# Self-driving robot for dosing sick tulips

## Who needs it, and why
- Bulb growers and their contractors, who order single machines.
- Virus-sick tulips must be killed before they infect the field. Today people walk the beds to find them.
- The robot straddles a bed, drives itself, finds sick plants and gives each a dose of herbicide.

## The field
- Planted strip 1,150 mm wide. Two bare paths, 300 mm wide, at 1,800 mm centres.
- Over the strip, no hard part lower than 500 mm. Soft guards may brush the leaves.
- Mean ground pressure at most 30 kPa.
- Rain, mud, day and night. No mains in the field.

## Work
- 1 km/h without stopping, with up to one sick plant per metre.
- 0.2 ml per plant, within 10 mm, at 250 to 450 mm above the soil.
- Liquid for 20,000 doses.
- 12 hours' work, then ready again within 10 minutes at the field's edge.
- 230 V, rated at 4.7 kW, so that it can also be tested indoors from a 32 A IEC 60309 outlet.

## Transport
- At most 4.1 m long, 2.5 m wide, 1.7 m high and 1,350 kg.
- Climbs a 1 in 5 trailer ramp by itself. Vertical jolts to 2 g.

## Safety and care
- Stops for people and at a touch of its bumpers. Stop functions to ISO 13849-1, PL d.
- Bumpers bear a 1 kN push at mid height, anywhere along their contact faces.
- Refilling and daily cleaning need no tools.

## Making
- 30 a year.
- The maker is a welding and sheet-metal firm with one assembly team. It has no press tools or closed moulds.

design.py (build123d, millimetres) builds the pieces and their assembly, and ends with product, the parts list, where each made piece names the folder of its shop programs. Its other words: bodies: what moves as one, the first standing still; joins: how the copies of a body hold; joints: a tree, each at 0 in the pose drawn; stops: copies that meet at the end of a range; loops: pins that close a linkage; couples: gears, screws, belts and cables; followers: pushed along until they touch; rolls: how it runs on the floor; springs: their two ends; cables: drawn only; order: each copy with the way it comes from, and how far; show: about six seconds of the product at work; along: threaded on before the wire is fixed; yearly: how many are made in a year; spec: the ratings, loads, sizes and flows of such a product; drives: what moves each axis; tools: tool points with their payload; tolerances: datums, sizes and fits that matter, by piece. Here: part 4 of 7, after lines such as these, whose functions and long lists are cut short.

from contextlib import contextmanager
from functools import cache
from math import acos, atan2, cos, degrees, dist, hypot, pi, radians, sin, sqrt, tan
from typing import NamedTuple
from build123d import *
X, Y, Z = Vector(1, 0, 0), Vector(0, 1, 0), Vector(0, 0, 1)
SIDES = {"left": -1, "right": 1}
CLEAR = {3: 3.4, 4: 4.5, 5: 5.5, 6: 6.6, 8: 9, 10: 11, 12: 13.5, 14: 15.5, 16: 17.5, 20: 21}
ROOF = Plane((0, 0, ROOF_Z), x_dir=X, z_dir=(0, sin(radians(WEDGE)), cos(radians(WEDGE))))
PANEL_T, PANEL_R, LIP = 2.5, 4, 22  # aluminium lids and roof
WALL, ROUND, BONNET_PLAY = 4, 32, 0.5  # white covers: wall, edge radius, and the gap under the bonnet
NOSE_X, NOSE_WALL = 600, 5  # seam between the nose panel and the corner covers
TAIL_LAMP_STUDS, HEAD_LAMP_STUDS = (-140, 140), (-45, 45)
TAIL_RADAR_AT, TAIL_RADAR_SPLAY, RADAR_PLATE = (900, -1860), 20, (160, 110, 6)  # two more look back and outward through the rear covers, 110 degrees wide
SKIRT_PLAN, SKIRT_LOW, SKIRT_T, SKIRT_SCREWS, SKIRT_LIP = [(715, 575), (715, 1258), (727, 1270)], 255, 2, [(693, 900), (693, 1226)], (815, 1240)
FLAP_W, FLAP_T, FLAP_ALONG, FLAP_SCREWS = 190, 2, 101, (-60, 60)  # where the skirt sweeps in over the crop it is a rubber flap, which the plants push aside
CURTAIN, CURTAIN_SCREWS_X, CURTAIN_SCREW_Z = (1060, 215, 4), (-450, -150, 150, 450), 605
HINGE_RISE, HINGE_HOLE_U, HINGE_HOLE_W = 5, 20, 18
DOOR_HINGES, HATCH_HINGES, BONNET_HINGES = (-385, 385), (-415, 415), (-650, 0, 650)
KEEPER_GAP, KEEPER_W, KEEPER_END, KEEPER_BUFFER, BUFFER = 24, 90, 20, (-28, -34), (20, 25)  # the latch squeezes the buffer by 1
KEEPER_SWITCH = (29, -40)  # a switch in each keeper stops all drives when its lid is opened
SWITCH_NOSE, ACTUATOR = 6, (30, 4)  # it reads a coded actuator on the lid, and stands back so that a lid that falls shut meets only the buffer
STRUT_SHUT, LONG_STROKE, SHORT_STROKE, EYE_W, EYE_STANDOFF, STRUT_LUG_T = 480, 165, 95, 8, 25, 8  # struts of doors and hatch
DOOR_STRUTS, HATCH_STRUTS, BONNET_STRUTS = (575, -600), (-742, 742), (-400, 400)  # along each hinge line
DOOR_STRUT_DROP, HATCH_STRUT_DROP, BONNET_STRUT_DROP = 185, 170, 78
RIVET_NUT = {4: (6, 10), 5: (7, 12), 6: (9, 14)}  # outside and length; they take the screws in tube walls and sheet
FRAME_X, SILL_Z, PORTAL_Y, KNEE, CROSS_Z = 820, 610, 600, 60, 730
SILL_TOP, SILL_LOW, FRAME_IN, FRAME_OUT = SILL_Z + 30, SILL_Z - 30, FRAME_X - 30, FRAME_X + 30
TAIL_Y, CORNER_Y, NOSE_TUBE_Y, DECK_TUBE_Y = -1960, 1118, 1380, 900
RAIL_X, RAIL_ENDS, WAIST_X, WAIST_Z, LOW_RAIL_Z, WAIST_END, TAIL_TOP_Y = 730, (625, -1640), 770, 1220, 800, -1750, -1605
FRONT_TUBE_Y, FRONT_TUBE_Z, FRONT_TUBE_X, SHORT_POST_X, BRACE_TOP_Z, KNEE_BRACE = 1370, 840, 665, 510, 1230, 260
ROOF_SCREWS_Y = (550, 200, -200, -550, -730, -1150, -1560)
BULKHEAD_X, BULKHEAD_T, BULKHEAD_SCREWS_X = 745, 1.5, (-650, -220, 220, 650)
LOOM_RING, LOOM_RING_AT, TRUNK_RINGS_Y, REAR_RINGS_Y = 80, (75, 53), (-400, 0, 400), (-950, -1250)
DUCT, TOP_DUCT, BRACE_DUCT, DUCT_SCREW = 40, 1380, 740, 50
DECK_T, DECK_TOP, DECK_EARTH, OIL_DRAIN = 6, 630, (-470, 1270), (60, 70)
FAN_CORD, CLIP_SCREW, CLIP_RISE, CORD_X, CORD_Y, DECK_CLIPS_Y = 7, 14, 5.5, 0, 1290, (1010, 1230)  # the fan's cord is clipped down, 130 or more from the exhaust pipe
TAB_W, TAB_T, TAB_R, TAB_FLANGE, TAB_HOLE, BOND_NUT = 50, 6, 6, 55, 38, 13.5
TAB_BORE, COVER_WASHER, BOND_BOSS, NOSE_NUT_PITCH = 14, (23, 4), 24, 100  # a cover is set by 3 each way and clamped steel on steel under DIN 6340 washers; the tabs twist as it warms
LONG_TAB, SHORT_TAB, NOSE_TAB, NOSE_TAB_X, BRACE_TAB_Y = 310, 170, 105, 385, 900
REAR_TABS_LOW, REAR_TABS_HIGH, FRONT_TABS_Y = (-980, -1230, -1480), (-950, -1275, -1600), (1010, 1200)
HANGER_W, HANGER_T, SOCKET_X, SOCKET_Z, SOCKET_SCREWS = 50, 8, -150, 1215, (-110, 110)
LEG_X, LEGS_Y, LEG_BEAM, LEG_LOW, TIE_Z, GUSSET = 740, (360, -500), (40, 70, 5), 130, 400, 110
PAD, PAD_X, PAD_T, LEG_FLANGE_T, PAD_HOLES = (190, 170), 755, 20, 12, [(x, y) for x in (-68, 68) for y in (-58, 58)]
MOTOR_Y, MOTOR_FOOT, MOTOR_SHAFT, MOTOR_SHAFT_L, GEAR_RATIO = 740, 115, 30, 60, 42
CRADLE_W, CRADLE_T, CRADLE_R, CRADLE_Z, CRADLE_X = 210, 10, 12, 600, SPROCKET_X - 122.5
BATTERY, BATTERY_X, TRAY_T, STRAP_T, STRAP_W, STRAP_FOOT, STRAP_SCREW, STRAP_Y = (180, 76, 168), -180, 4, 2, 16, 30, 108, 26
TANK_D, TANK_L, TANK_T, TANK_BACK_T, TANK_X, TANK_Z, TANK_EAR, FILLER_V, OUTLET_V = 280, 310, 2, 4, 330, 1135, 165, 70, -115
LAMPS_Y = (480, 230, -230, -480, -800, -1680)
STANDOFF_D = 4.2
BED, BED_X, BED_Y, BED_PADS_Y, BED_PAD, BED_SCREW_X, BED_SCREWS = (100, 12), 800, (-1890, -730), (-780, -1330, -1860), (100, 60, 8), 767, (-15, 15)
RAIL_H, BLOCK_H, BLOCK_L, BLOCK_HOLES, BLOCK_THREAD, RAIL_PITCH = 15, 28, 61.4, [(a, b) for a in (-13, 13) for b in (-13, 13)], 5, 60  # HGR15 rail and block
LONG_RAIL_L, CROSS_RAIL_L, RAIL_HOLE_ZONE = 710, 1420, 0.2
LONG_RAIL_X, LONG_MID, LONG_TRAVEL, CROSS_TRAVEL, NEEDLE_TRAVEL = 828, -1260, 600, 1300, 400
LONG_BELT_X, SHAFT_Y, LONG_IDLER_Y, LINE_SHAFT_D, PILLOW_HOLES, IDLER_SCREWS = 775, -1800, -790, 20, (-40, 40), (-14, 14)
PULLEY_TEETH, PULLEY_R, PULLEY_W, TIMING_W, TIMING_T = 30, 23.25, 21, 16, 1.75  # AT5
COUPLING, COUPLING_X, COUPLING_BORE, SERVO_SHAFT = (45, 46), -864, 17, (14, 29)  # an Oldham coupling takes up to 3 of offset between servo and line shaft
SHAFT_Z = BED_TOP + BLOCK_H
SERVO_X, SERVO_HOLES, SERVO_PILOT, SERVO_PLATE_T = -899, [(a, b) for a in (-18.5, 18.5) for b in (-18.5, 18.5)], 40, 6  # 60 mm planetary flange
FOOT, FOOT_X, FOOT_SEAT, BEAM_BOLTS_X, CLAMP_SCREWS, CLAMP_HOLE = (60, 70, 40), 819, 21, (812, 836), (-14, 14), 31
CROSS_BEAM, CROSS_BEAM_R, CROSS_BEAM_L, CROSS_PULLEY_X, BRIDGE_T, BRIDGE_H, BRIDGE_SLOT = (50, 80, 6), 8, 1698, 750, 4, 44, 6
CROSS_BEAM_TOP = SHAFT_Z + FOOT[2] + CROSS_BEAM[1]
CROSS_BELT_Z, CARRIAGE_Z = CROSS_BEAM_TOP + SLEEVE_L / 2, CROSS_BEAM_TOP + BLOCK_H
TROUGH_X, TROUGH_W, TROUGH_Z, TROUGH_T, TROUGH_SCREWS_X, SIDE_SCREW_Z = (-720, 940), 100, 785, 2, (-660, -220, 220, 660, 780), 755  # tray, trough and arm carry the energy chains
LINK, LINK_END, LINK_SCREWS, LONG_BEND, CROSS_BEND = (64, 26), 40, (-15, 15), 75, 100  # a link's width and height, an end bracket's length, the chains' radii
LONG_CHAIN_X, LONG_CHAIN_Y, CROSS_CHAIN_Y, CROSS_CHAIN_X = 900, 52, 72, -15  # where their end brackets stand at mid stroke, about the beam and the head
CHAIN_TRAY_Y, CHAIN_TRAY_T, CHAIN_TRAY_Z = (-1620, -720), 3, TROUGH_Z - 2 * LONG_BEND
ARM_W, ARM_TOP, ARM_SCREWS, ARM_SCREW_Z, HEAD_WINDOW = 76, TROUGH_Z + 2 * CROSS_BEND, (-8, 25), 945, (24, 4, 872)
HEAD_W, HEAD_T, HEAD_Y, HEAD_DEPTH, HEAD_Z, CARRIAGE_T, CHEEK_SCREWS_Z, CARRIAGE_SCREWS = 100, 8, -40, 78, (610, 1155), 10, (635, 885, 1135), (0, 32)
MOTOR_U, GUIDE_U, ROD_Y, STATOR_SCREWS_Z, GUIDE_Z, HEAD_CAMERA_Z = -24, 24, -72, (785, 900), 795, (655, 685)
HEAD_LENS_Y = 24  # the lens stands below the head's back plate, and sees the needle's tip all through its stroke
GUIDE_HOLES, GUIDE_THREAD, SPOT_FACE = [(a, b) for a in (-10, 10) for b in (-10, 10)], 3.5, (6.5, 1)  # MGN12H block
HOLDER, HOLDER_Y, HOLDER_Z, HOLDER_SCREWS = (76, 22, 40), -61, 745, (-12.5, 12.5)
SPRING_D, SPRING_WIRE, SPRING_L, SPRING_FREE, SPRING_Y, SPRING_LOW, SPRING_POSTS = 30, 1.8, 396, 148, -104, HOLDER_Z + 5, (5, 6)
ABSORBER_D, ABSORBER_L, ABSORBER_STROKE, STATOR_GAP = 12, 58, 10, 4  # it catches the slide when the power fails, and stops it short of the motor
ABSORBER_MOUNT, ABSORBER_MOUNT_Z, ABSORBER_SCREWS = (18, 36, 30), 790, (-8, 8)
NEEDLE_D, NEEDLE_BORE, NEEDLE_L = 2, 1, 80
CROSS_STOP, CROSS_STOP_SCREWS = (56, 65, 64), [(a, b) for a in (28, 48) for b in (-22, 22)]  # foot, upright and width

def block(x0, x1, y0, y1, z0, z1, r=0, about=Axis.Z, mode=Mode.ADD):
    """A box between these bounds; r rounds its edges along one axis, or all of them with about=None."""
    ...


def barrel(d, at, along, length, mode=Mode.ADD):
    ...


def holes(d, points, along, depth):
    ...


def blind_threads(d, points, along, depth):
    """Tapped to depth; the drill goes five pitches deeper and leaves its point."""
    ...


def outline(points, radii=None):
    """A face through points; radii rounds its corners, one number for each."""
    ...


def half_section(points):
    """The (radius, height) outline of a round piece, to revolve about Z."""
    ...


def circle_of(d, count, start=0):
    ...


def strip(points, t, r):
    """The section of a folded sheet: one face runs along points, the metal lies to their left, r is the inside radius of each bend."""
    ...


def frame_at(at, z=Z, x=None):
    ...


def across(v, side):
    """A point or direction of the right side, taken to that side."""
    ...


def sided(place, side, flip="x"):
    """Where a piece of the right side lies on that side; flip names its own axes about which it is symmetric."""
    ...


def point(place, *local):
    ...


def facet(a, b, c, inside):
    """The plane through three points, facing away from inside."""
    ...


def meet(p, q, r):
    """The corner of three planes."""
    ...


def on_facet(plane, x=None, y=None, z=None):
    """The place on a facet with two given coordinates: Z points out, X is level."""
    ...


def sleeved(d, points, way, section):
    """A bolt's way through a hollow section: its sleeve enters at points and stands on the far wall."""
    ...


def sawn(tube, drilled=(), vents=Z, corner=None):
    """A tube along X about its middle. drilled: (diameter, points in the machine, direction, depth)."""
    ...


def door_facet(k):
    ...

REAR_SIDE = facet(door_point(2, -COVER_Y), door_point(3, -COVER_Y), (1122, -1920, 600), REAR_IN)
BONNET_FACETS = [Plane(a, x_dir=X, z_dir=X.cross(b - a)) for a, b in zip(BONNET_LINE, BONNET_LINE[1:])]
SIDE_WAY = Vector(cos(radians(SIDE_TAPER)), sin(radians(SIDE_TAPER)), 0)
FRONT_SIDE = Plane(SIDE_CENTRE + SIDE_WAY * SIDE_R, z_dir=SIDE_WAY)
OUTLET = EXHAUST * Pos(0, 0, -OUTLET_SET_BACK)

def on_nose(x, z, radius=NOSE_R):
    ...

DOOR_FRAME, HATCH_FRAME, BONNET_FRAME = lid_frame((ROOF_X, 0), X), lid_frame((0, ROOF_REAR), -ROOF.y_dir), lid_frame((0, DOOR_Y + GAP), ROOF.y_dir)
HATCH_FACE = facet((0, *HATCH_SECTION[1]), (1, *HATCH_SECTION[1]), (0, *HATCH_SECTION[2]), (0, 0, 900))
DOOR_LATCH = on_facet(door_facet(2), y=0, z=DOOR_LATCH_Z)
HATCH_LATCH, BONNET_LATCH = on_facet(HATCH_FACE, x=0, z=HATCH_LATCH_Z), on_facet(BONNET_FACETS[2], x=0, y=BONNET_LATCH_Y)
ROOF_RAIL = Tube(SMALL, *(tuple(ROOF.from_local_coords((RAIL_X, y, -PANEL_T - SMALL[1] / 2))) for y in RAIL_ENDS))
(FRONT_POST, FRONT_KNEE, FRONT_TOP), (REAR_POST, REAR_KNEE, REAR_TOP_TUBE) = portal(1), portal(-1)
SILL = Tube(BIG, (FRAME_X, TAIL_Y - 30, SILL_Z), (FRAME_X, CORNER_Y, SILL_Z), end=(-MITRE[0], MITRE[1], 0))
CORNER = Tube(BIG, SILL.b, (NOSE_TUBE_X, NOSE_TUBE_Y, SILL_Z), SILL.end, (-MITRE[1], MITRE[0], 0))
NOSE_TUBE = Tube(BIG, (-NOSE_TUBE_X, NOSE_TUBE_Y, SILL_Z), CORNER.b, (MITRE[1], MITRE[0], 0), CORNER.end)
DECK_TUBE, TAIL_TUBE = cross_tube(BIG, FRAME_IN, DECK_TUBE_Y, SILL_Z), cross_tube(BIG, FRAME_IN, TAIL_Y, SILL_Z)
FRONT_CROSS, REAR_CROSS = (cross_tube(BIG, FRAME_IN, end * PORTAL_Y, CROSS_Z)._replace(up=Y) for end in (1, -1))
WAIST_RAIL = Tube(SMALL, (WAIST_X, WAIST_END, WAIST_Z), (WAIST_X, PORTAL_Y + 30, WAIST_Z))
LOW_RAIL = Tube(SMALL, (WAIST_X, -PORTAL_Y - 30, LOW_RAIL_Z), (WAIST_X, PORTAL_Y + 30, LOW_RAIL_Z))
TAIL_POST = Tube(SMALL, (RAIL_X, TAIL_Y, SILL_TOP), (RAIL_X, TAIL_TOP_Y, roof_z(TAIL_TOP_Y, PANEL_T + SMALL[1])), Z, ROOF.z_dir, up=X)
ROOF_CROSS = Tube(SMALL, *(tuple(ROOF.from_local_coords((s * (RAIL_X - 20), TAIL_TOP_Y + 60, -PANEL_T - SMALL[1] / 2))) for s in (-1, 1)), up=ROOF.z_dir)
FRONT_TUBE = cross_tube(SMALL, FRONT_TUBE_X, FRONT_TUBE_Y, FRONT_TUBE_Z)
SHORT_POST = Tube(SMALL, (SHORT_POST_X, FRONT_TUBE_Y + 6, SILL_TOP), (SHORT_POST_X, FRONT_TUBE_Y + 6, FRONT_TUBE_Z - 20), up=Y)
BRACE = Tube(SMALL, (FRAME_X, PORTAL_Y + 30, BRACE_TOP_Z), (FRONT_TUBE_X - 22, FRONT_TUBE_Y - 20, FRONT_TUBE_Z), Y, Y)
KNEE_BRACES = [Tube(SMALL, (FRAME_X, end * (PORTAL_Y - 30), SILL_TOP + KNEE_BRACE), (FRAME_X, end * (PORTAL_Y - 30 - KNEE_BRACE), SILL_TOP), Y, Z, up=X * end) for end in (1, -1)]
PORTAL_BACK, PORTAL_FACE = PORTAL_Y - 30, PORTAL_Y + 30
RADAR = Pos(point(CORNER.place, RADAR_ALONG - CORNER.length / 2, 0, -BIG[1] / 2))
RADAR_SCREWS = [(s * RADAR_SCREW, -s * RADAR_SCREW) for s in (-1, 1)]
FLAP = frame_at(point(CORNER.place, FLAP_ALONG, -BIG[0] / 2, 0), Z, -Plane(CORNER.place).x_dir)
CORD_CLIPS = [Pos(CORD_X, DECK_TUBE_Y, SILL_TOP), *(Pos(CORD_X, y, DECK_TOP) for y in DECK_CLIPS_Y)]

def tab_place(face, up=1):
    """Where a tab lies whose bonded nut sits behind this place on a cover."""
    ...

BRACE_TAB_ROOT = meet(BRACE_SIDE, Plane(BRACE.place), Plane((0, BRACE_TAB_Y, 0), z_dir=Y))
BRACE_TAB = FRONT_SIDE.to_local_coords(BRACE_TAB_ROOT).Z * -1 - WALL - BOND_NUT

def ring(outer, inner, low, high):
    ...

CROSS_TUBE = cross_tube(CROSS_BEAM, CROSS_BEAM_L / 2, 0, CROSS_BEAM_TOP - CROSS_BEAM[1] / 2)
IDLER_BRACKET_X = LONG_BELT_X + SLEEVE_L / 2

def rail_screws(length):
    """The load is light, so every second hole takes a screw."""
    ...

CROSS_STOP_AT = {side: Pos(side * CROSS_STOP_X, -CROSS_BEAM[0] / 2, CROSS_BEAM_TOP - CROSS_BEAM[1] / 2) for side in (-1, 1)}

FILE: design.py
def make_belt_clamp():
    """Its foot lies on z = 0; the belt's ends lie in the toothed slot, which runs along X."""
    with BuildPart() as part:
        block(-22, 22, 18, 37, 0, 24)
        block(-22, 22, PULLEY_R, PULLEY_R + TIMING_T, 6, 24, mode=Mode.SUBTRACT)
        holes(CLEAR[4], [(x, CLAMP_HOLE, 0) for x in CLAMP_SCREWS], Z, 24)
    return part.part


def make_idler_bracket():
    """About the bed's top; its slot takes up the belt."""
    with BuildPart() as part:
        extrude(Plane.XZ * strip([(0, BLOCK_H + 18), (0, 0), (BED_X + BED[0] / 2 - IDLER_BRACKET_X - 4, 0)], BRIDGE_T, BRIDGE_T), 30, both=True)
        holes(CLEAR[6], [(LONG_RAIL_X - IDLER_BRACKET_X, y, 0) for y in IDLER_SCREWS], Z, BRIDGE_T)
        with BuildSketch(Plane.YZ):
            with Locations((0, BLOCK_H)):
                SlotCenterToCenter(14, CLEAR[8])
        extrude(amount=BRIDGE_T, mode=Mode.SUBTRACT)
    return part.part


def make_servo_plate():
    """Welded on the left sill's outer face; about the line shaft."""
    with BuildPart() as part:
        low = SILL_Z + 10 - SHAFT_Z
        extrude(Plane.XZ * strip([(0, 36), (0, low), (-FRAME_OUT - SERVO_X, low)], SERVO_PLATE_T, SERVO_PLATE_T), 36, both=True)
        holes(SERVO_PILOT + 0.4, [(0, 0, 0)], X, SERVO_PLATE_T)
        holes(CLEAR[5], [(0, *p) for p in SERVO_HOLES], X, SERVO_PLATE_T)
    return part.part


def servo(length, room, plug_side=1):
    """Servo motor with its 60 mm planetary gear; the flange lies on z = 0, the body above it."""
    with BuildPart() as part:
        barrel(SERVO_PILOT, (0, 0, -3), Z, 3)
        barrel(62, (0, 0, 0), Z, 48)
        block(-30, 30, -30, 30, 48, length - 22, 7)
        barrel(56, (0, 0, length - 22), Z, 22)
        block(-12, 12, *sorted((30 * plug_side, 42 * plug_side)), length - 60, length - 26, 3)
        barrel(room, (0, 0, -3), Z, 43, Mode.SUBTRACT)
        holes(5, [(*p, 0) for p in SERVO_HOLES], Z, 12)
    return part.part


def make_long_servo():
    return servo(175, 20.2)


def make_long_servo_shaft():
    with BuildPart() as part:
        barrel(20, (0, 0, -3), Z, 42.9)
        barrel(SERVO_SHAFT[0], (0, 0, 0), -Z, SERVO_SHAFT[1])
    return part.part


def make_shaft_coupling():
    """Two slit clamp hubs and the sliding disc between them, drawn as one along X without the clamp screws."""
    d, half = COUPLING[0], COUPLING[1] / 2
    with BuildPart() as part:
        barrel(d - 2, (-half, 0, 0), X, 2 * half)
        for s, bore in ((-1, SERVO_SHAFT[0]), (1, LINE_SHAFT_D)):
            barrel(d, X * s * half, -X * s, COUPLING_BORE)
            holes(bore, [X * s * half], -X * s, COUPLING_BORE + 1)
            block(*sorted((s * half, s * (half - COUPLING_BORE + 3))), -0.75, 0.75, 0, d, mode=Mode.SUBTRACT)
    return part.part


def make_cross_servo():
    return servo(150, 20.2, -1)


def make_cross_servo_shaft():
    with BuildPart() as part:
        barrel(20, (0, 0, -3), Z, 42.9)
        barrel(14, (0, 0, -3), -Z, BRIDGE_H - 7)
        block(-7, 7, 6, 7, -BRIDGE_H, -6, mode=Mode.SUBTRACT)
    return part.part


def make_beam_foot():
    """Stands on a guide block and carries the beam's end and the belt clamp."""
    (w, d, h), x = FOOT, LONG_RAIL_X - FOOT_X
    with BuildPart() as part:
        block(-w / 2, w / 2, -d / 2, d / 2, 0, h)
        holes(CLEAR[4], [(x + a, b, 0) for a, b in BLOCK_HOLES], Z, h)
        holes(8, [(x + a, b, h) for a, b in BLOCK_HOLES], -Z, h - FOOT_SEAT)
        blind_threads(6, [(u - FOOT_X, 0, h) for u in BEAM_BOLTS_X], -Z, 22)
        blind_threads(4, [(-w / 2, y, CLAMP_HOLE) for y in CLAMP_SCREWS], X, 13)
    return part.part


def make_cross_beam():
    top, low, wall = CROSS_BEAM_TOP, CROSS_BEAM_TOP - CROSS_BEAM[1], CROSS_BEAM[2]
    side = [(x, CROSS_BEAM[0] / 2, SIDE_SCREW_Z) for x in TROUGH_SCREWS_X]
    stops = [point(place, s * x, 0, z) for s, place in CROSS_STOP_AT.items() for x, z in CROSS_STOP_SCREWS]
    return sawn(CROSS_TUBE, [(4, [(x, 0, top) for x in rail_screws(CROSS_RAIL_L)], -Z, wall), (5, side, -Y, wall), (5, stops, Y, wall),
                             *sleeved(6, [(s * x, 0, low) for x in BEAM_BOLTS_X for s in (-1, 1)], Z, CROSS_BEAM), *sleeved(8, [(-CROSS_PULLEY_X, 0, top)], -Z, CROSS_BEAM)], None, CROSS_BEAM_R)


# The chains' end brackets, about the beam; each chain leaves its brackets along their -X.
LONG_CHAIN_FIXED, LONG_CHAIN_MOVING = (frame_at((LONG_CHAIN_X, LONG_CHAIN_Y, z), Z, Y) for z in (CHAIN_TRAY_Z, TROUGH_Z))
CROSS_CHAIN_FIXED, CROSS_CHAIN_MOVING = (Pos(CROSS_CHAIN_X, CROSS_CHAIN_Y, z) for z in (TROUGH_Z, ARM_TOP))


def link_holes(place, z=0):
    return [point(place, 0, y, z) for y in LINK_SCREWS]


def chain_end():
    """The end bracket of an energy chain; the lines are tied down in it."""
    w, h = LINK
    with BuildPart() as part:
        block(-LINK_END / 2, LINK_END / 2, -w / 2, w / 2, 0, h, 4, Axis.Y)
        block(-LINK_END / 2, LINK_END / 2, 6 - w / 2, w / 2 - 6, 4, h, mode=Mode.SUBTRACT)
        holes(CLEAR[5], link_holes(Location()), Z, 4)
    return part.part


def make_long_chain_end():
    return chain_end()


def make_cross_chain_end():
    return chain_end()


def make_chain_tray():
    """Welded on the right sill's outer face; the lengthwise chain rolls out on it."""
    t, edge = CHAIN_TRAY_T, LONG_CHAIN_X + LINK[0] / 2 + 10
    section = [(edge, CHAIN_TRAY_Z + 25), (edge, CHAIN_TRAY_Z - t), (FRAME_OUT + t, CHAIN_TRAY_Z - t), (FRAME_OUT + t, SILL_LOW + 20)]
    with BuildPart() as part:
        extrude(Plane.XZ.offset(-CHAIN_TRAY_Y[0]) * strip(section[::-1], t, t), CHAIN_TRAY_Y[1] - CHAIN_TRAY_Y[0], dir=Y)
        holes(CLEAR[5], link_holes(Pos(0, LONG_MID, 0) * LONG_CHAIN_FIXED), -Z, t)
    return part.part


def make_cable_trough():
    y, low = CROSS_BEAM[0] / 2, SIDE_SCREW_Z - 12
    section = [(y + TROUGH_W, TROUGH_Z + 25), (y + TROUGH_W, TROUGH_Z), (y, TROUGH_Z), (y, low)]
    with BuildPart() as part:
        extrude(Plane.YZ.offset(TROUGH_X[0]) * strip(section, TROUGH_T, TROUGH_T), TROUGH_X[1] - TROUGH_X[0], dir=X)
        holes(CLEAR[5], [(x, y, SIDE_SCREW_Z) for x in TROUGH_SCREWS_X], Y, TROUGH_T)
        holes(CLEAR[5], link_holes(LONG_CHAIN_MOVING) + link_holes(CROSS_CHAIN_FIXED), -Z, TROUGH_T)
    return part.part


def make_cable_arm():
    """Reaches from the head over the trough."""
    end = CROSS_CHAIN_Y + LINK[0] / 2
    with BuildPart() as part:
        extrude(Plane.YZ * strip([(end, ARM_TOP), (HEAD_Y, ARM_TOP), (HEAD_Y, ARM_SCREW_Z - 15)], BRIDGE_T, BRIDGE_T), ARM_W / 2, both=True)
        holes(CLEAR[5], [(x, HEAD_Y, ARM_SCREW_Z) for x in ARM_SCREWS], Y, BRIDGE_T)
        holes(CLEAR[5], link_holes(CROSS_CHAIN_MOVING), -Z, BRIDGE_T)
    return part.part


def make_servo_bridge():
    """Holds the cross servo over its pulley; about the pulley's axis on the beam's top. Its slots take up the belt."""
    wall, top = 39, BRIDGE_H - BRIDGE_T
    with BuildPart() as part:
        extrude(Plane.XZ * strip([(-34, top), (wall, top), (wall, 0), (CROSS_BEAM_L / 2 - CROSS_PULLEY_X, 0)], BRIDGE_T, BRIDGE_T), 34, both=True)
        holes(SERVO_PILOT + 0.4, [(0, 0, top)], Z, BRIDGE_T)
        holes(CLEAR[5], [(*p, top) for p in SERVO_HOLES], Z, BRIDGE_T)
        with BuildSketch():
            with Locations([(x - CROSS_PULLEY_X, 0) for x in BEAM_BOLTS_X]):
                SlotCenterToCenter(BRIDGE_SLOT, CLEAR[6])
        extrude(amount=BRIDGE_T, mode=Mode.SUBTRACT)
    return part.part


HEAD_IN, HEAD_FACE = HEAD_W / 2 - HEAD_T, HEAD_Y - HEAD_T
SPRING_FOOT = SPRING_LOW + SPRING_POSTS[0] / 2
SPRING_TOP = SPRING_FOOT + SPRING_L + SPRING_POSTS[1] / 2


def make_carriage():
    t = CARRIAGE_T
    with BuildPart() as part:
        block(-HEAD_IN, HEAD_IN, HEAD_Y, 20, 0, t)
        holes(CLEAR[4], [(*p, 0) for p in BLOCK_HOLES], Z, t)
        holes(4, [(x, -CLAMP_HOLE, 0) for x in CLAMP_SCREWS], Z, t)
        blind_threads(5, [(x, HEAD_Y, t / 2) for x in CARRIAGE_SCREWS], Y, 14)
    return part.part


def make_head_back():
    y = HEAD_Y - HEAD_T / 2
    with BuildPart() as part:
        block(-HEAD_IN, HEAD_IN, HEAD_FACE, HEAD_Y, HEAD_Z[0] + 10, SPRING_TOP + 10)
        holes(CLEAR[5], [(x, HEAD_Y, CARRIAGE_Z + CARRIAGE_T / 2) for x in CARRIAGE_SCREWS] + [(0, HEAD_Y, ABSORBER_MOUNT_Z + z) for z in ABSORBER_SCREWS], -Y, HEAD_T)
        holes(CLEAR[4], [(MOTOR_U, HEAD_Y, z) for z in STATOR_SCREWS_Z] + [(0, HEAD_Y, z) for z in HEAD_CAMERA_Z], -Y, HEAD_T)
        holes(SPRING_POSTS[1], [(0, HEAD_Y, SPRING_TOP)], -Y, HEAD_T)
        holes(HEAD_WINDOW[0], [(HEAD_WINDOW[1], HEAD_Y, HEAD_WINDOW[2])], -Y, HEAD_T)
        holes(5, [(x, HEAD_Y, ARM_SCREW_Z) for x in ARM_SCREWS], -Y, HEAD_T)
        for d, depth in ((CLEAR[3], HEAD_T), SPOT_FACE):
            holes(d, [(GUIDE_U + a, HEAD_Y, GUIDE_Z + b) for a, b in GUIDE_HOLES], -Y, depth)
        for s in (-1, 1):
            blind_threads(4, [(s * HEAD_IN, y, z) for z in CHEEK_SCREWS_Z], -X * s, 10)
    return part.part


def make_head_cheek():
    with BuildPart() as part:
        block(-HEAD_T / 2, HEAD_T / 2, HEAD_Y - HEAD_DEPTH, HEAD_Y, *HEAD_Z, 6, Axis.X)
        holes(CLEAR[4], [(-HEAD_T / 2, HEAD_Y - HEAD_T / 2, z) for z in CHEEK_SCREWS_Z], X, HEAD_T)
    return part.part


def make_needle_stator():
    """Tubular linear motor in its flange, about the slider's axis."""
    low = HOLDER_Z + HOLDER[2] / 2 + STATOR_GAP
    with BuildPart() as part:
        block(-14, 14, -16, HEAD_FACE - ROD_Y, low, low + 150, 3)
        barrel(23, (0, 0, low + 150), Z, 30)
        barrel(12.1, (0, 0, low), Z, 180, Mode.SUBTRACT)
        holes(4, [(0, HEAD_FACE - ROD_Y, z) for z in STATOR_SCREWS_Z], -Y, 10)
    return part.part


def make_needle_slider():
    with BuildPart() as part:
        barrel(12, (0, 0, 0), Z, NEEDLE_TRAVEL + 190)
        holes(5, [(0, 0, 0)], Z, 14)
    return part.part


def make_absorber_mount():
    """About the shock absorber's axis; it stands on the head's back plate, between the motor and the guide."""
    (w, d, h), back = ABSORBER_MOUNT, HEAD_FACE - ROD_Y
    with BuildPart() as part:
        block(-w / 2, w / 2, back - d, back, -h / 2, h / 2)
        holes(ABSORBER_D + 0.2, [(0, 0, h / 2)], -Z, h)
        blind_threads(5, [(0, back, z) for z in ABSORBER_SCREWS], -Y, 10)
    return part.part


def make_shock_absorber():
    """Its nose, at z = 0, is the slide's upper stop."""
    with BuildPart() as part:
        barrel(ABSORBER_D, (0, 0, 0), Z, ABSORBER_L)
        holes(8.1, [(0, 0, 0)], Z, 4.1)
        holes(3.1, [(0, 0, 0)], Z, 8)
        holes(8.1, [(0, 0, 8)], Z, ABSORBER_STROKE + 6)
    return part.part


def make_absorber_plunger():
    """Pressed right in; a spring inside pushes it out."""
    with BuildPart() as part:
        barrel(8, (0, 0, 0), Z, 4)
        barrel(3, (0, 0, 0), Z, ABSORBER_STROKE + 8)
        barrel(8, (0, 0, ABSORBER_STROKE + 8), Z, 6)
    return part.part


def make_needle_block():
    """MGN12H; it stays on the head and the rail moves. Its back lies on y = 0."""
    with BuildPart() as part:
        block(-13.5, 13.5, -10, 0, -22, 22)
        block(-6.05, 6.05, -10, -4.95, -22, 22, mode=Mode.SUBTRACT)
        holes(3, [(a, 0, b) for a, b in GUIDE_HOLES], -Y, GUIDE_THREAD)
    return part.part


def make_needle_rail():
    """About the holder's middle; the clip at its top ends the stroke."""
    stop = GUIDE_Z + 22 + NEEDLE_TRAVEL - HOLDER_Z
    with BuildPart() as part:
        block(-6, 6, -13, -5, -HOLDER[2] / 2, stop + 8)
        block(-9, 9, -13, -5, stop, stop + 8)
        holes(4, [(0, -13, z) for z in HOLDER_SCREWS], Y, 8)
    return part.part


def make_needle_holder():
    w, d, h = HOLDER
    with BuildPart() as part:
        block(-w / 2, w / 2, -d / 2, d / 2, -h / 2, h / 2)
        holes(CLEAR[5], [(MOTOR_U, 0, -h / 2)], Z, h)
        holes(CLEAR[4], [(GUIDE_U, -d / 2, z) for z in HOLDER_SCREWS], Y, d)
        holes(SPRING_POSTS[0], [(0, -d / 2, SPRING_LOW - HOLDER_Z)], Y, d)
        blind_threads(8, [(0, 0, -h / 2)], Z, 12)
    return part.part


def make_dosing_valve():
    """Normally closed; at 1.5 bar it lets 0.2 ml through in 30 ms. Its stud screws into the holder, the hose enters at the side."""
    with BuildPart() as part:
        barrel(8, (0, 0, 0), Z, 10)
        barrel(20, (0, 0, 0), -Z, 50)
        barrel(6, (0, 0, -40), -Y, 22)
        holes(6, [(0, 0, -50)], Z, 7)
        holes(2, [(0, 0, -50)], Z, 11)
        holes(2, [(0, 0, -40)], -Y, 22)
    return part.part


def make_needle_hub():
    with BuildPart() as part:
        revolve(half_section([(0.6, 6), (3, 6), (3, 0), (7, 0), (7, -14), (3, -24), (NEEDLE_D / 2 + 0.025, -24), (NEEDLE_D / 2 + 0.025, -14), (0.6, -14)]), Axis.Z)
    return part.part


def make_needle():
    with BuildPart() as part:
        add(ring(NEEDLE_D, NEEDLE_BORE, -NEEDLE_L - 2, 0))
        split(bisect_by=Plane((0, 0, -NEEDLE_L), z_dir=(1, 0, 1)))
    return part.part


def make_return_spring():
    """Lifts the slide with its hose when the power fails, and keeps it up. Coils and hooks are drawn as a tube."""
    return ring(SPRING_D, SPRING_D - 2 * SPRING_WIRE, 0, SPRING_L)


def make_head_camera():
    with BuildPart() as part:
        block(-10, 10, 0, HEAD_LENS_Y + 13, HEAD_CAMERA_Z[0] - 10, HEAD_CAMERA_Z[1] + 10, 2)
        barrel(24, (0, HEAD_LENS_Y, HEAD_CAMERA_Z[0] - 10), -Z, 34)
        holes(4, [(0, 0, z) for z in HEAD_CAMERA_Z], Y, 8)
    return part.part


# ================================================================ fittings in the covers; each one's seat lies on z = 0
def panel_fitting(d, length, profile):
    with BuildPart() as part:
        revolve(half_section([(0, -length), (d / 2, -length), (d / 2, 0), *profile]), Axis.Z)
    return part.part


def make_ultrasonic_sensor():
    return panel_fitting(18, 28, [(13, 0), (13, 1.5), (11, 3), (0, 3)])


def make_tail_stop_button():
    return panel_fitting(22, 45, [(15, 0), (15, 10), (10, 10), (10, 16), (20, 16), (20, 24), (14, 30), (0, 32)])


def make_front_stop_button():
    return panel_fitting(22, 45, [(42, 0), (42, 4), (34, 26), (28, 26), (26, 8), (10, 8), (10, 16), (20, 16), (20, 24), (0, 30)])


def make_guard_switch():
    return panel_fitting(18, 28, [(13, 0), (13, 4), (9, 4), (9, SWITCH_NOSE), (0, SWITCH_NOSE)])


def make_switch_actuator():
    """Bonded to a lid's inner face, at z = 0, with two-part acrylic."""
    with BuildPart() as part:
        barrel(ACTUATOR[0], (0, 0, 0), Z, ACTUATOR[1])
    return part.part


def make_start_button():
    return panel_fitting(22, 45, [(15, 0), (15, 8), (11, 8), (11, 10), (0, 10)])


def make_key_switch():
    return panel_fitting(22, 45, [(15, 0), (15, 6), (10, 8), (10, 14), (0, 14)])


def make_stub_antenna():
    return panel_fitting(18, 14, [(14, 0), (14, 12), (6, 18), (6, 45), (8, 47), (8, 66), (0, 68)])


def make_satellite_antenna():
    return panel_fitting(18, 14, [(40, 0), (40, 6), (30, 12), (0, 13)])


def lock_nut(d):
    with BuildPart() as part:
        extrude(outline(circle_of(min(1.5 * d, d + 20), 6)), 4, dir=Z)
        barrel(d, (0, 0, 0), Z, 4, Mode.SUBTRACT)
    return part.part


def make_lock_nut_m12():
    return lock_nut(12)


def make_lock_nut_m18():
    return lock_nut(18)


def make_lock_nut_m22():
    return lock_nut(22)


def make_lock_nut_m56():
    return lock_nut(56)


def lamp(length, width, height, studs):
    with BuildPart() as part:
        with BuildSketch():
            SlotOverall(length, width, rotation=90)
        extrude(amount=height)
        fillet(part.edges().group_by(Axis.Z)[-1], height / 2)
        for v in studs:
            barrel(6, (0, v, 0), -Z, 16)
    return part.part


def make_tail_lamp():
    return lamp(370, 44, 16, TAIL_LAMP_STUDS)


def make_head_lamp():
    return lamp(140, 24, 12, HEAD_LAMP_STUDS)


def make_bonded_nut():
    """Glued to a cover's inner face, at z = 0."""
    with BuildPart() as part:
        barrel(38, (0, 0, 0), Z, 1.5)
        barrel(BOND_BOSS, (0, 0, 0), Z, BOND_NUT)
        holes(8, [(0, 0, BOND_NUT)], -Z, 12)
    return part.part


def make_cover_washer():
    return ring(COVER_WASHER[0], 8.4, 0, COVER_WASHER[1])


def hinge_leaf(way, knuckles):
    with BuildPart() as part:
        block(*sorted((way * 5.3, way * 30)), -HINGE_RISE, 3 - HINGE_RISE, -30, 30)
        for low, high in knuckles:
            barrel(9.8, (0, 0, low), Z, high - low)
            block(*sorted((way * 1, way * 6)), -HINGE_RISE + 0.5, 3 - HINGE_RISE, low, high)
        holes(CLEAR[5], [(way * HINGE_HOLE_U, -HINGE_RISE, s * HINGE_HOLE_W) for s in (-1, 1)], Y, 3)
        barrel(5.1 if way > 0 else 5, (0, 0, -30), Z, 60, Mode.SUBTRACT if way > 0 else Mode.ADD)
    return part.part


def make_fixed_leaf():
    return hinge_leaf(-1, [(-30, -15), (15, 30)])


def make_moving_leaf():
    return hinge_leaf(1, [(-14.9, 14.9)])


CAM_DEPTH = PANEL_T + KEEPER_GAP + TAB_T


def make_latch_body():
    with BuildPart() as part:
        block(-50, 50, -18, 18, 0, 4, 5)
        barrel(22, (0, 0, 0), -Z, CAM_DEPTH - 0.1)
        barrel(10.1, (0, 0, 4), -Z, CAM_DEPTH + 4, Mode.SUBTRACT)
    return part.part


def make_latch_handle():
    with BuildPart() as part:
        block(-38, 38, -5, 5, 4.1, 10, 4)
        barrel(10, (0, 0, 5), -Z, CAM_DEPTH + 5)
        block(-3.5, 3.5, -3.5, 3.5, -CAM_DEPTH - 3.8, -CAM_DEPTH)
        holes(5, [(0, 0, -CAM_DEPTH - 4)], Z, 14)
    return part.part


def make_latch_cam():
    """Its bevelled edges ride up on the keeper."""
    with BuildPart() as part:
        block(-9, 9, -42, 9, -CAM_DEPTH - 4, -CAM_DEPTH, 6)
        for s in (-1, 1):
            bevel = outline([(s * 3, -CAM_DEPTH), (s * 9, -CAM_DEPTH), (s * 9, -CAM_DEPTH - 2)])
            extrude(Plane.XZ.offset(14) * bevel, 30, dir=-Y, mode=Mode.SUBTRACT)
        block(-3.55, 3.55, -3.55, 3.55, -CAM_DEPTH - 4, -CAM_DEPTH, mode=Mode.SUBTRACT)
    return part.part


def strut_tube(stroke):
    """A gas strut along X from its eye; the piston meets the gland at the end of the stroke."""
    gland = STRUT_SHUT - 190
    with BuildPart() as part:
        barrel(20, (0, 0, -EYE_W / 2), Z, EYE_W)
        block(0, 32, -5, 5, -EYE_W / 2, EYE_W / 2)
        barrel(19, (30, 0, 0), X, gland - 20)
        barrel(16, (gland - stroke - 25, 0, 0), X, stroke + 25, Mode.SUBTRACT)
        barrel(8.1, (gland, 0, 0), X, 10, Mode.SUBTRACT)
        holes(10.1, [(0, 0, -EYE_W / 2)], Z, EYE_W)
    return part.part


def strut_rod(stroke):
    piston = STRUT_SHUT - 190 - stroke
    with BuildPart() as part:
        barrel(15.9, (piston, 0, 0), -X, 10)
        barrel(8, (piston, 0, 0), X, STRUT_SHUT - piston - 7)
        barrel(20, (STRUT_SHUT, 0, -EYE_W / 2 - 0.05), Z, EYE_W + 0.1)
        holes(10.1, [(STRUT_SHUT, 0, -EYE_W)], Z, 2 * EYE_W)
    return part.part


def make_long_strut_tube():
    return strut_tube(LONG_STROKE)


def make_long_strut_rod():
    return strut_rod(LONG_STROKE)


def make_short_strut_tube():
    return strut_tube(SHORT_STROKE)


def make_short_strut_rod():
    return strut_rod(SHORT_STROKE)


def make_strut_pin():
    """ISO 7379 shoulder screw, 10 x M8."""
    with BuildPart() as part:
        barrel(8, (0, 0, 0), -Z, STRUT_LUG_T + 1)
        barrel(10, (0, 0, 0), Z, EYE_W + 0.4)
        barrel(16, (0, 0, EYE_W + 0.4), Z, 6)
        extrude(Plane.XY.offset(EYE_W + 2.4) * outline(circle_of(5.8, 6)), 4, dir=Z, mode=Mode.SUBTRACT)
    return part.part


# ================================================================ standard fasteners
HEX = {4: (7, 2.8, 3.2), 5: (8, 3.5, 4.7), 6: (10, 4, 5.2), 8: (13, 5.3, 6.8), 10: (16, 6.4, 8.4), 12: (18, 7.5, 10.8), 14: (21, 8.8, 12.8), 16: (24, 10, 14.8), 20: (30, 12.5, 18)}  # flats, head, nut
CAP = {3: (5.5, 2.5), 4: (7, 3), 5: (8.5, 4), 6: (10, 5), 8: (13, 6)}  # head, key
BUTTON = {4: (7.6, 2.2, 2.5), 5: (9.5, 2.75, 3), 6: (10.5, 3.3, 4), 8: (14, 4.4, 5)}  # head, height, key
NYLOC = {4: 5, 5: 6.2, 6: 7, 8: 9.2, 10: 11.4, 12: 14.4, 14: 17, 20: 24}  # height
WASHER = {6: (12, 6.4, 1.6)}  # outside, bore, thickness


def hexagon(flats, height, z=0, mode=Mode.ADD):
    extrude(Plane.XY.offset(z) * outline(circle_of(flats / cos(pi / 6), 6)), height, dir=Z, mode=mode)


def make_bolt(d, length):
    with BuildPart() as part:
        hexagon(*HEX[d][:2])
        barrel(d, (0, 0, 0), -Z, length)
    return part.part


def make_cap_screw(d, length):
    with BuildPart() as part:
        barrel(CAP[d][0], (0, 0, 0), Z, d)
        barrel(d, (0, 0, 0), -Z, length)
        hexagon(CAP[d][1], d / 2, d / 2, Mode.SUBTRACT)
    return part.part


def make_button_screw(d, length):
    head, height, flats = BUTTON[d]
    with BuildPart() as part:
        revolve(half_section([(0, -length), (d / 2, -length), (d / 2, 0), (head / 2, 0), (head / 2, 0.15 * height), (0.43 * head, 0.5 * height), (0.27 * head, height), (0, height)]), Axis.Z)
        hexagon(flats, 0.6 * height, 0.4 * height, Mode.SUBTRACT)
    return part.part


def make_set_screw(d, length):
    with BuildPart() as part:
        barrel(d, (0, 0, 0), -Z, length)
        hexagon(d / 2, d / 2, -d / 2, Mode.SUBTRACT)
    return part.part


def make_washer(d):
    return ring(*WASHER[d][:2], 0, WASHER[d][2])


def make_nut(d):
    with BuildPart() as part:
        hexagon(HEX[d][0], HEX[d][2])
        barrel(d, (0, 0, 0), Z, HEX[d][2], Mode.SUBTRACT)
    return part.part


def make_nyloc_nut(d):
    with BuildPart() as part:
        hexagon(HEX[d][0], HEX[d][2])
        barrel(0.87 * HEX[d][0], (0, 0, 0), Z, NYLOC[d])
        barrel(d, (0, 0, 0), Z, NYLOC[d], Mode.SUBTRACT)
    return part.part


def make_standoff(d, length):
    return ring(STANDOFF_D, d, 0, length)


def rivet_nut(d):
    """Flush with the wall at z = 0; the bulge that it is set with is left off."""
    outside, length = RIVET_NUT[d]
    with BuildPart() as part:
        add(ring(outside, d, -length, 0))
        barrel(d + 0.4, (0, 0, 0), -Z, length / 2, Mode.SUBTRACT)
    return part.part


def make_rivet_nut_m4():
    return rivet_nut(4)


def make_rivet_nut_m5():
    return rivet_nut(5)


def make_rivet_nut_m6():
    return rivet_nut(6)


# ================================================================ assembly: every copy is placed in the order in which it is fitted
PLACES, BODIES, STEPS = {}, {"chassis": []}, [[]]
JOINS, JOINTS, STOPS, LOOPS, COUPLES, FOLLOWERS, DRIVES = [], [], [], [], [], [], []
STANDARD = {"Bolt": "ISO4017", "Cap screw": "ISO4762", "Button screw": "ISO7380", "Set screw": "ISO4026", "Nut": "ISO4032", "Nyloc nut": "ISO10511", "Washer": "ISO7089", "Standoff": "STANDOFF"}
# Through bolts take nyloc nuts, jack and tension bolts a jam nut; screws in tapped holes and rivet nuts go in with medium thread locker.


def xyz(v):
    return [round(c, 5) for c in Vector(v)]


def copy(piece, place, body="chassis"):
    PLACES.setdefault(piece, []).append(place)
    name = f"{piece}-{len(PLACES[piece])}"
    BODIES.setdefault(body, []).append(name)
    return name


def step(names, way=Z, travel=100):
    """way: where the copies come from; a list of moves if they come round a corner; None for belts and chains."""
    if isinstance(way, list) and len(way) == 1:
        way, travel = way[0].normalized(), round(way[0].length, 2)
    how = {"in_place": "wound"} if way is None else {"path": [xyz(move) for move in way]} if isinstance(way, list) else {"from": xyz(way), "travel": travel}
    STEPS[-1].append({"put": list(names), **how})
    return names

def put(piece, place, way=Z, travel=100, body="chassis", to=(), by="weld"):
    name, = step([copy(piece, place, body)], way, travel)
    JOINS.extend([name, other, by] for other in to)
    return name


def unit(parts, place, way=Z, travel=100):
    """The parts of one bought unit, each with its body, fitted in one step."""
    return step([copy(piece, place, body) for piece, body in parts], way, travel)


@contextmanager
def group(name, way=Z, travel=100):
    STEPS.append([])
    yield
    steps = STEPS.pop()
    STEPS[-1].append({"group": name, "steps": steps})
    step(["@" + name], way, travel)


def screws(kind, d, length, points, way, body="chassis", via=()):
    """Screws whose heads bear at points and face way; via: the moves that lead on from there into the open."""
    return step([copy(f"{kind} M{d}x{length}", frame_at(p, way), body) for p in points], [way * (length + 2), *via])


def nuts(d, points, way, body="chassis", travel=25, via=(), kind="Nyloc nut"):
    return step([copy(f"{kind} M{d}", frame_at(p, way), body) for p in points], [way * travel, *via])


def rivet_nuts(d, points, way, host):
    """Set into the wall of host, whose face looks along way."""
    names = step([copy(f"Rivet nut M{d}", frame_at(p, way)) for p in points], way, RIVET_NUT[d][1] + 2)
    JOINS.extend([name, host, "crimp"] for name in names)


def earth(place, wall):
    """A stud through a wall that lies on place's XY, with its lug and nut; gives the lug's mouth."""
    out = Plane(place).z_dir
    put("Earth stud", place, -out, 25)
    put("Earth lug", place * Pos(0, 0, wall), out, 25)
    nuts(6, [point(place, 0, 0, wall + 2)], out, kind="Nut")
    return [point(place, 0, 22, wall + 3.5), -Plane(place).y_dir]


def bolted(kind, d, length, points, way, grip, body="chassis", via=()):
    screws(kind, d, length, points, way, body)
    nuts(d, [Vector(p) - way * grip for p in points], -way, body, length - grip + 2, via)


def sleeves(piece, points, into, way, body="chassis"):
    """Crush sleeves that reach from points into a hollow section."""
    step([copy(piece, frame_at(p, into), body) for p in points], way, 80)


def dog_legs(at, *stations):
    """The moves from at along one axis after another, each as far as a coordinate."""
    moves = []
    for axis, value in stations:
        moves.append(axis * (value - axis.dot(sum(moves, at))))
    return moves


def spots(place, points):
    return [point(place, *p) for p in points]


def joint(name, kind, on, at, axis, **more):
    JOINTS.append({"name": name, "type": kind, "on": on, "moves": name, "at": xyz(at), "axis": xyz(axis), **more})


def belted(follows, drive, between, belt, **more):
    COUPLES.append({"follows": follows, "drive": drive, "between": between, "belt": belt, **more})


class Lid(NamedTuple):
    name: str
    side: int
    frame: Location
    hinges: tuple
    latch: Location
    face: Plane  # the facet that the struts push on
    post: Plane  # the frame's face that they stand on
    struts: tuple
    drop: float
    lug_side: int
    size: str
    rib: str = None

    def here(self, v):
        return across(v, self.side)

    @property
    def switch(self):
        return sided(self.latch, self.side) * Pos(*KEEPER_SWITCH, -PANEL_T - KEEPER_GAP)

    def eyes(self):
        """For each gas strut: its eye on the frame, its eye on the lid, and the way from them to their lugs."""
        hinge, inside = Plane(self.frame), self.face.offset(-PANEL_T - EYE_STANDOFF)
        for w in self.struts:
            at = hinge.offset(w)
            low = meet(at, self.post.offset(EYE_STANDOFF + 5), Plane(at.origin - Z * self.drop, z_dir=Z))
            height, along = inside.to_local_coords(low).Z, inside.z_dir.cross(hinge.z_dir)
            high = low - inside.z_dir * height + along * sqrt(STRUT_SHUT ** 2 - height ** 2) * (1 if along.Z < 0 else -1)
            yield self.here(low), self.here(high), self.here(hinge.z_dir * (self.lug_side if w > 0 else -self.lug_side))

    def opening(self):
        """The angle at which the struts are fully out."""
        low, high, _ = next(self.eyes())
        a, b = (Vector(p.X, p.Y) for p in (Plane(self.frame).to_local_coords(self.here(eye)) for eye in (low, high)))
        longest = STRUT_SHUT + (LONG_STROKE if self.size == "Long" else SHORT_STROKE)
        return round(degrees(acos((a.length ** 2 + b.length ** 2 - longest ** 2) / (2 * a.length * b.length)) - atan2(a.cross(b).Z, a.dot(b))), 2)


TAIL_POST_FACE = facet(*spots(TAIL_POST.place, [(0, 20, 0), (1, 20, 0), (0, 20, 1)]), TAIL_POST.a)
LIDS = [Lid(f"{hand} door", side, DOOR_FRAME, DOOR_HINGES, DOOR_LATCH, door_facet(2), Plane.YZ.offset(FRAME_OUT), DOOR_STRUTS, DOOR_STRUT_DROP, 1, "Long", "Door rib") for hand, side in SIDES.items()]
LIDS += [Lid("hatch", 1, HATCH_FRAME, HATCH_HINGES, HATCH_LATCH, HATCH_FACE, TAIL_POST_FACE, HATCH_STRUTS, HATCH_STRUT_DROP, -1, "Long", "Hatch rib"),
         Lid("bonnet", 1, BONNET_FRAME, BONNET_HINGES, BONNET_LATCH, BONNET_FACETS[2], Plane(Y * PORTAL_FACE, z_dir=Y), BONNET_STRUTS, BONNET_STRUT_DROP, 1, "Short")]
LUG_OFFSET = EYE_W / 2 + 0.2
WELL = [(X, 230), (Y, 1130), (Z, 1230), (X, 80), (Y, MOTOR_Y)]  # under the bonnet to the gap between the track motors
KEEPERS, COVER_NUTS, EARTHS = {}, {}, {}  # each lid's keeper; for each cover, the places on it that a tab holds; the earth lugs
BRACE_DUCT_AT = {side: sided(BRACE.place * Pos(0, 0, 20), side, "y") for side in SIDES.values()}


def weld_frame():
    """MIG welded in a jig and hot-dip galvanised; then its rivet nuts are set."""
    def member(piece, tube, side, way, to, flip="x"):
        return put(piece, sided(tube.place, side, flip), across(way, side), 150, to=to)

    def tab(piece, cover, face, side, to, up=1, flip="y", way=None):
        put(piece, sided(tab_place(face, up), side, flip), across(way or Z * up, side), 80, to=[to])
        COVER_NUTS.setdefault(cover, []).append(sided(face, side))

    sides = SIDES.values()
    deck_tube = put("Deck tube", DECK_TUBE.place)
    sill = {s: member("Sill", SILL, s, X, [deck_tube], "z") for s in sides}
    tail_tube = put("Tail tube", TAIL_TUBE.place, to=sill.values())
    corner = {s: member("Corner tube", CORNER, s, Z, [sill[s]], "z") for s in sides}
    nose_tube = put("Nose tube", NOSE_TUBE.place, to=corner.values())
    put("Deck", Pos(0, 0, DECK_TOP), to=[deck_tube, nose_tube, *sill.values(), *corner.values()])
    for s in sides:
        for y in LEGS_Y:
            put("Leg pad", Pos(s * PAD_X, y, SILL_LOW - PAD_T), -Z, to=[sill[s]])
        for y in BED_PADS_Y:
            put("Bed pad", sided(Pos(BED_X, y, SILL_TOP), s, "y"), to=[sill[s]])
        put("Radar plate", sided(Pos(*TAIL_RADAR_AT, SILL_LOW - RADAR_PLATE[2] / 2), s, "z"), -Z, to=[sill[s]])
    put("Outlet bracket", OUTLET, -Z, to=[sill[-1]])
    put("Servo plate", Pos(SERVO_X, SHAFT_Y, SHAFT_Z), -X, to=[sill[-1]])
    put("Chain tray", Location(), X, to=[sill[1]])
    post, top, cross = {}, {}, {}
    for end, piece, tubes, knee_brace in ((1, "Front post", (FRONT_POST, FRONT_KNEE, FRONT_TOP, FRONT_CROSS), KNEE_BRACES[0]), (-1, "Rear post", (REAR_POST, REAR_KNEE, REAR_TOP_TUBE, REAR_CROSS), KNEE_BRACES[1])):
        post[end] = {s: member(piece, tubes[0], s, Z, [sill[s]], "z") for s in sides}
        cross[end] = put("Cross tube", tubes[3].place, Y * end, to=post[end].values())
        knees = [member("Portal knee", tubes[1], s, Y * end, [post[end][s]], "z") for s in sides]
        top[end] = put("Top tube", tubes[2].place, Y * end, to=knees)
        for s in sides:
            member("Knee brace", knee_brace, s, X, [post[end][s], sill[s]], "z")
    short_posts = [member("Short post", SHORT_POST, s, Z, [nose_tube]) for s in sides]
    front_tube = put("Front tube", FRONT_TUBE.place, to=short_posts)
    tray = put("Battery tray", Pos(BATTERY_X, FRONT_TUBE_Y, FRONT_TUBE_Z + 20), to=[front_tube])
    put("Tank hanger", Pos(TANK_X, PORTAL_FACE, TANK_Z), Y, to=[top[1], cross[1]])
    put("Socket hanger", Pos(SOCKET_X, PORTAL_FACE, SOCKET_Z), Y, to=[top[1]])
    rail, tail_post, waist, low_rail, brace = {}, {}, {}, {}, {}
    for hand, s in SIDES.items():
        put("Motor cradle", sided(Pos(CRADLE_X, MOTOR_Y, CRADLE_Z), s), to=[cross[1], deck_tube])
        rail[s] = member("Roof rail", ROOF_RAIL, s, Z, top.values(), "y")
        tail_post[s] = member("Tail post", TAIL_POST, s, X, [rail[s], tail_tube], "z")
        waist[s] = put(f"{hand.title()} waist rail", sided(WAIST_RAIL.place, s, "y"), -Y, 2500, to=[post[1][s], post[-1][s], tail_post[s]])
        low_rail[s] = member("Cabinet rail", LOW_RAIL, s, -X, [post[1][s], post[-1][s]], "z")
        brace[s] = member("Brace", BRACE, s, X, [post[1][s], front_tube], "xyz")
        for y in REAR_TABS_LOW:
            tab("Long tab", f"{hand} rear", on_facet(REAR_SIDE, y=y, z=SILL_LOW - TAB_HOLE), s, sill[s], -1)
        for y in REAR_TABS_HIGH:
            tab("Long tab", f"{hand} rear", on_facet(REAR_SIDE, y=y, z=WAIST_Z + 20 + TAB_HOLE), s, waist[s])
        for y, tube in zip(FRONT_TABS_Y, (sill[s], corner[s])):
            tab("Short tab", f"{hand} front", on_facet(FRONT_SIDE, y=y, z=SILL_TOP + TAB_HOLE), s, tube)
        reach = BRACE_TAB_ROOT + SIDE_WAY * (BRACE_TAB + WALL + BOND_NUT)
        tab("Brace tab", f"{hand} front", on_facet(FRONT_SIDE, y=reach.Y, z=reach.Z + s * (TAB_HOLE - TAB_T / 2)), s, brace[s], flip="z", way=SIDE_WAY)
        tab("Nose tab", "nose", on_nose(NOSE_TAB_X, FRONT_TUBE_Z + 20 + TAB_HOLE) * Pos(0, 0, WALL - NOSE_WALL), s, front_tube)
        COVER_NUTS["nose"].append(Pos(0, 0, NOSE_NUT_PITCH) * COVER_NUTS["nose"][-1])
        KEEPERS[f"{hand} door"] = put("Door keeper", sided(DOOR_LATCH, s), X * s, to=[sill[s]])
    put("Roof cross tube", ROOF_CROSS.place, ROOF.z_dir, to=rail.values())
    KEEPERS["hatch"] = put("Hatch keeper", HATCH_LATCH, -Y, to=[tail_tube])
    KEEPERS["bonnet"] = put("Bonnet keeper", BONNET_LATCH, Y, to=[front_tube])
    for lid in LIDS:
        for low, high, aside in lid.eyes():
            tube = top[1] if lid.name == "bonnet" else tail_post[1 if low.X > 0 else -1] if lid.name == "hatch" else post[1 if low.Y > 0 else -1][lid.side]
            out = lid.here(lid.post.z_dir)
            put("Frame lug", frame_at(low + aside * (LUG_OFFSET + STRUT_LUG_T / 2), aside, out), out, 60, to=[tube])
    for s in sides:
        rivet_nuts(6, spots(Location(ROOF), [(s * RAIL_X, y, -PANEL_T) for y in ROOF_SCREWS_Y]), ROOF.z_dir, rail[s])
        rivet_nuts(6, [(s * WAIST_X, y, WAIST_Z - 20) for y in LAMPS_Y + REAR_RINGS_Y], -Z, waist[s])
        rivet_nuts(6, [(s * (WAIST_X - 20), y, LOW_RAIL_Z) for y in TRUNK_RINGS_Y], -X * s, low_rail[s])
        rivet_nuts(5, spots(BRACE_DUCT_AT[s], [(end * (BRACE_DUCT / 2 - DUCT_SCREW), 0, 0) for end in (-1, 1)]), Plane(BRACE_DUCT_AT[s]).z_dir, brace[s])
        for (x, y), tube in zip(SKIRT_SCREWS, (deck_tube, corner[s])):
            rivet_nuts(6, [(s * x, y, SILL_LOW)], -Z, tube)
        rivet_nuts(6, [across(p, s) for p in spots(RADAR, RADAR_SCREWS)], -Z, corner[s])
        rivet_nuts(6, spots(sided(FLAP, s), [(x, 0, 0) for x in FLAP_SCREWS]), across(Plane(FLAP).y_dir, s), corner[s])
    rivet_nuts(5, [point(CORD_CLIPS[0], CLIP_SCREW, 0)], Z, deck_tube)
    for tube, z in ((cross[1], CROSS_Z), (top[1], FRONT_TOP.a[2])):
        rivet_nuts(6, [(x, PORTAL_BACK, z) for x in BULKHEAD_SCREWS_X], -Y, tube)
    rivet_nuts(5, spots(TOP_DUCT_AT, [(s * (TOP_DUCT / 2 - DUCT_SCREW), 0, 0) for s in (-1, 0, 1)]), -Z, top[1])
    rivet_nuts(6, [(x, NOSE_TUBE_Y + 30, CURTAIN_SCREW_Z) for x in CURTAIN_SCREWS_X], Y, nose_tube)
    rivet_nuts(6, spots(TRAY_TOP, [(s * STRAP_SCREW, STRAP_Y, 0) for s in sides]), Z, tray)
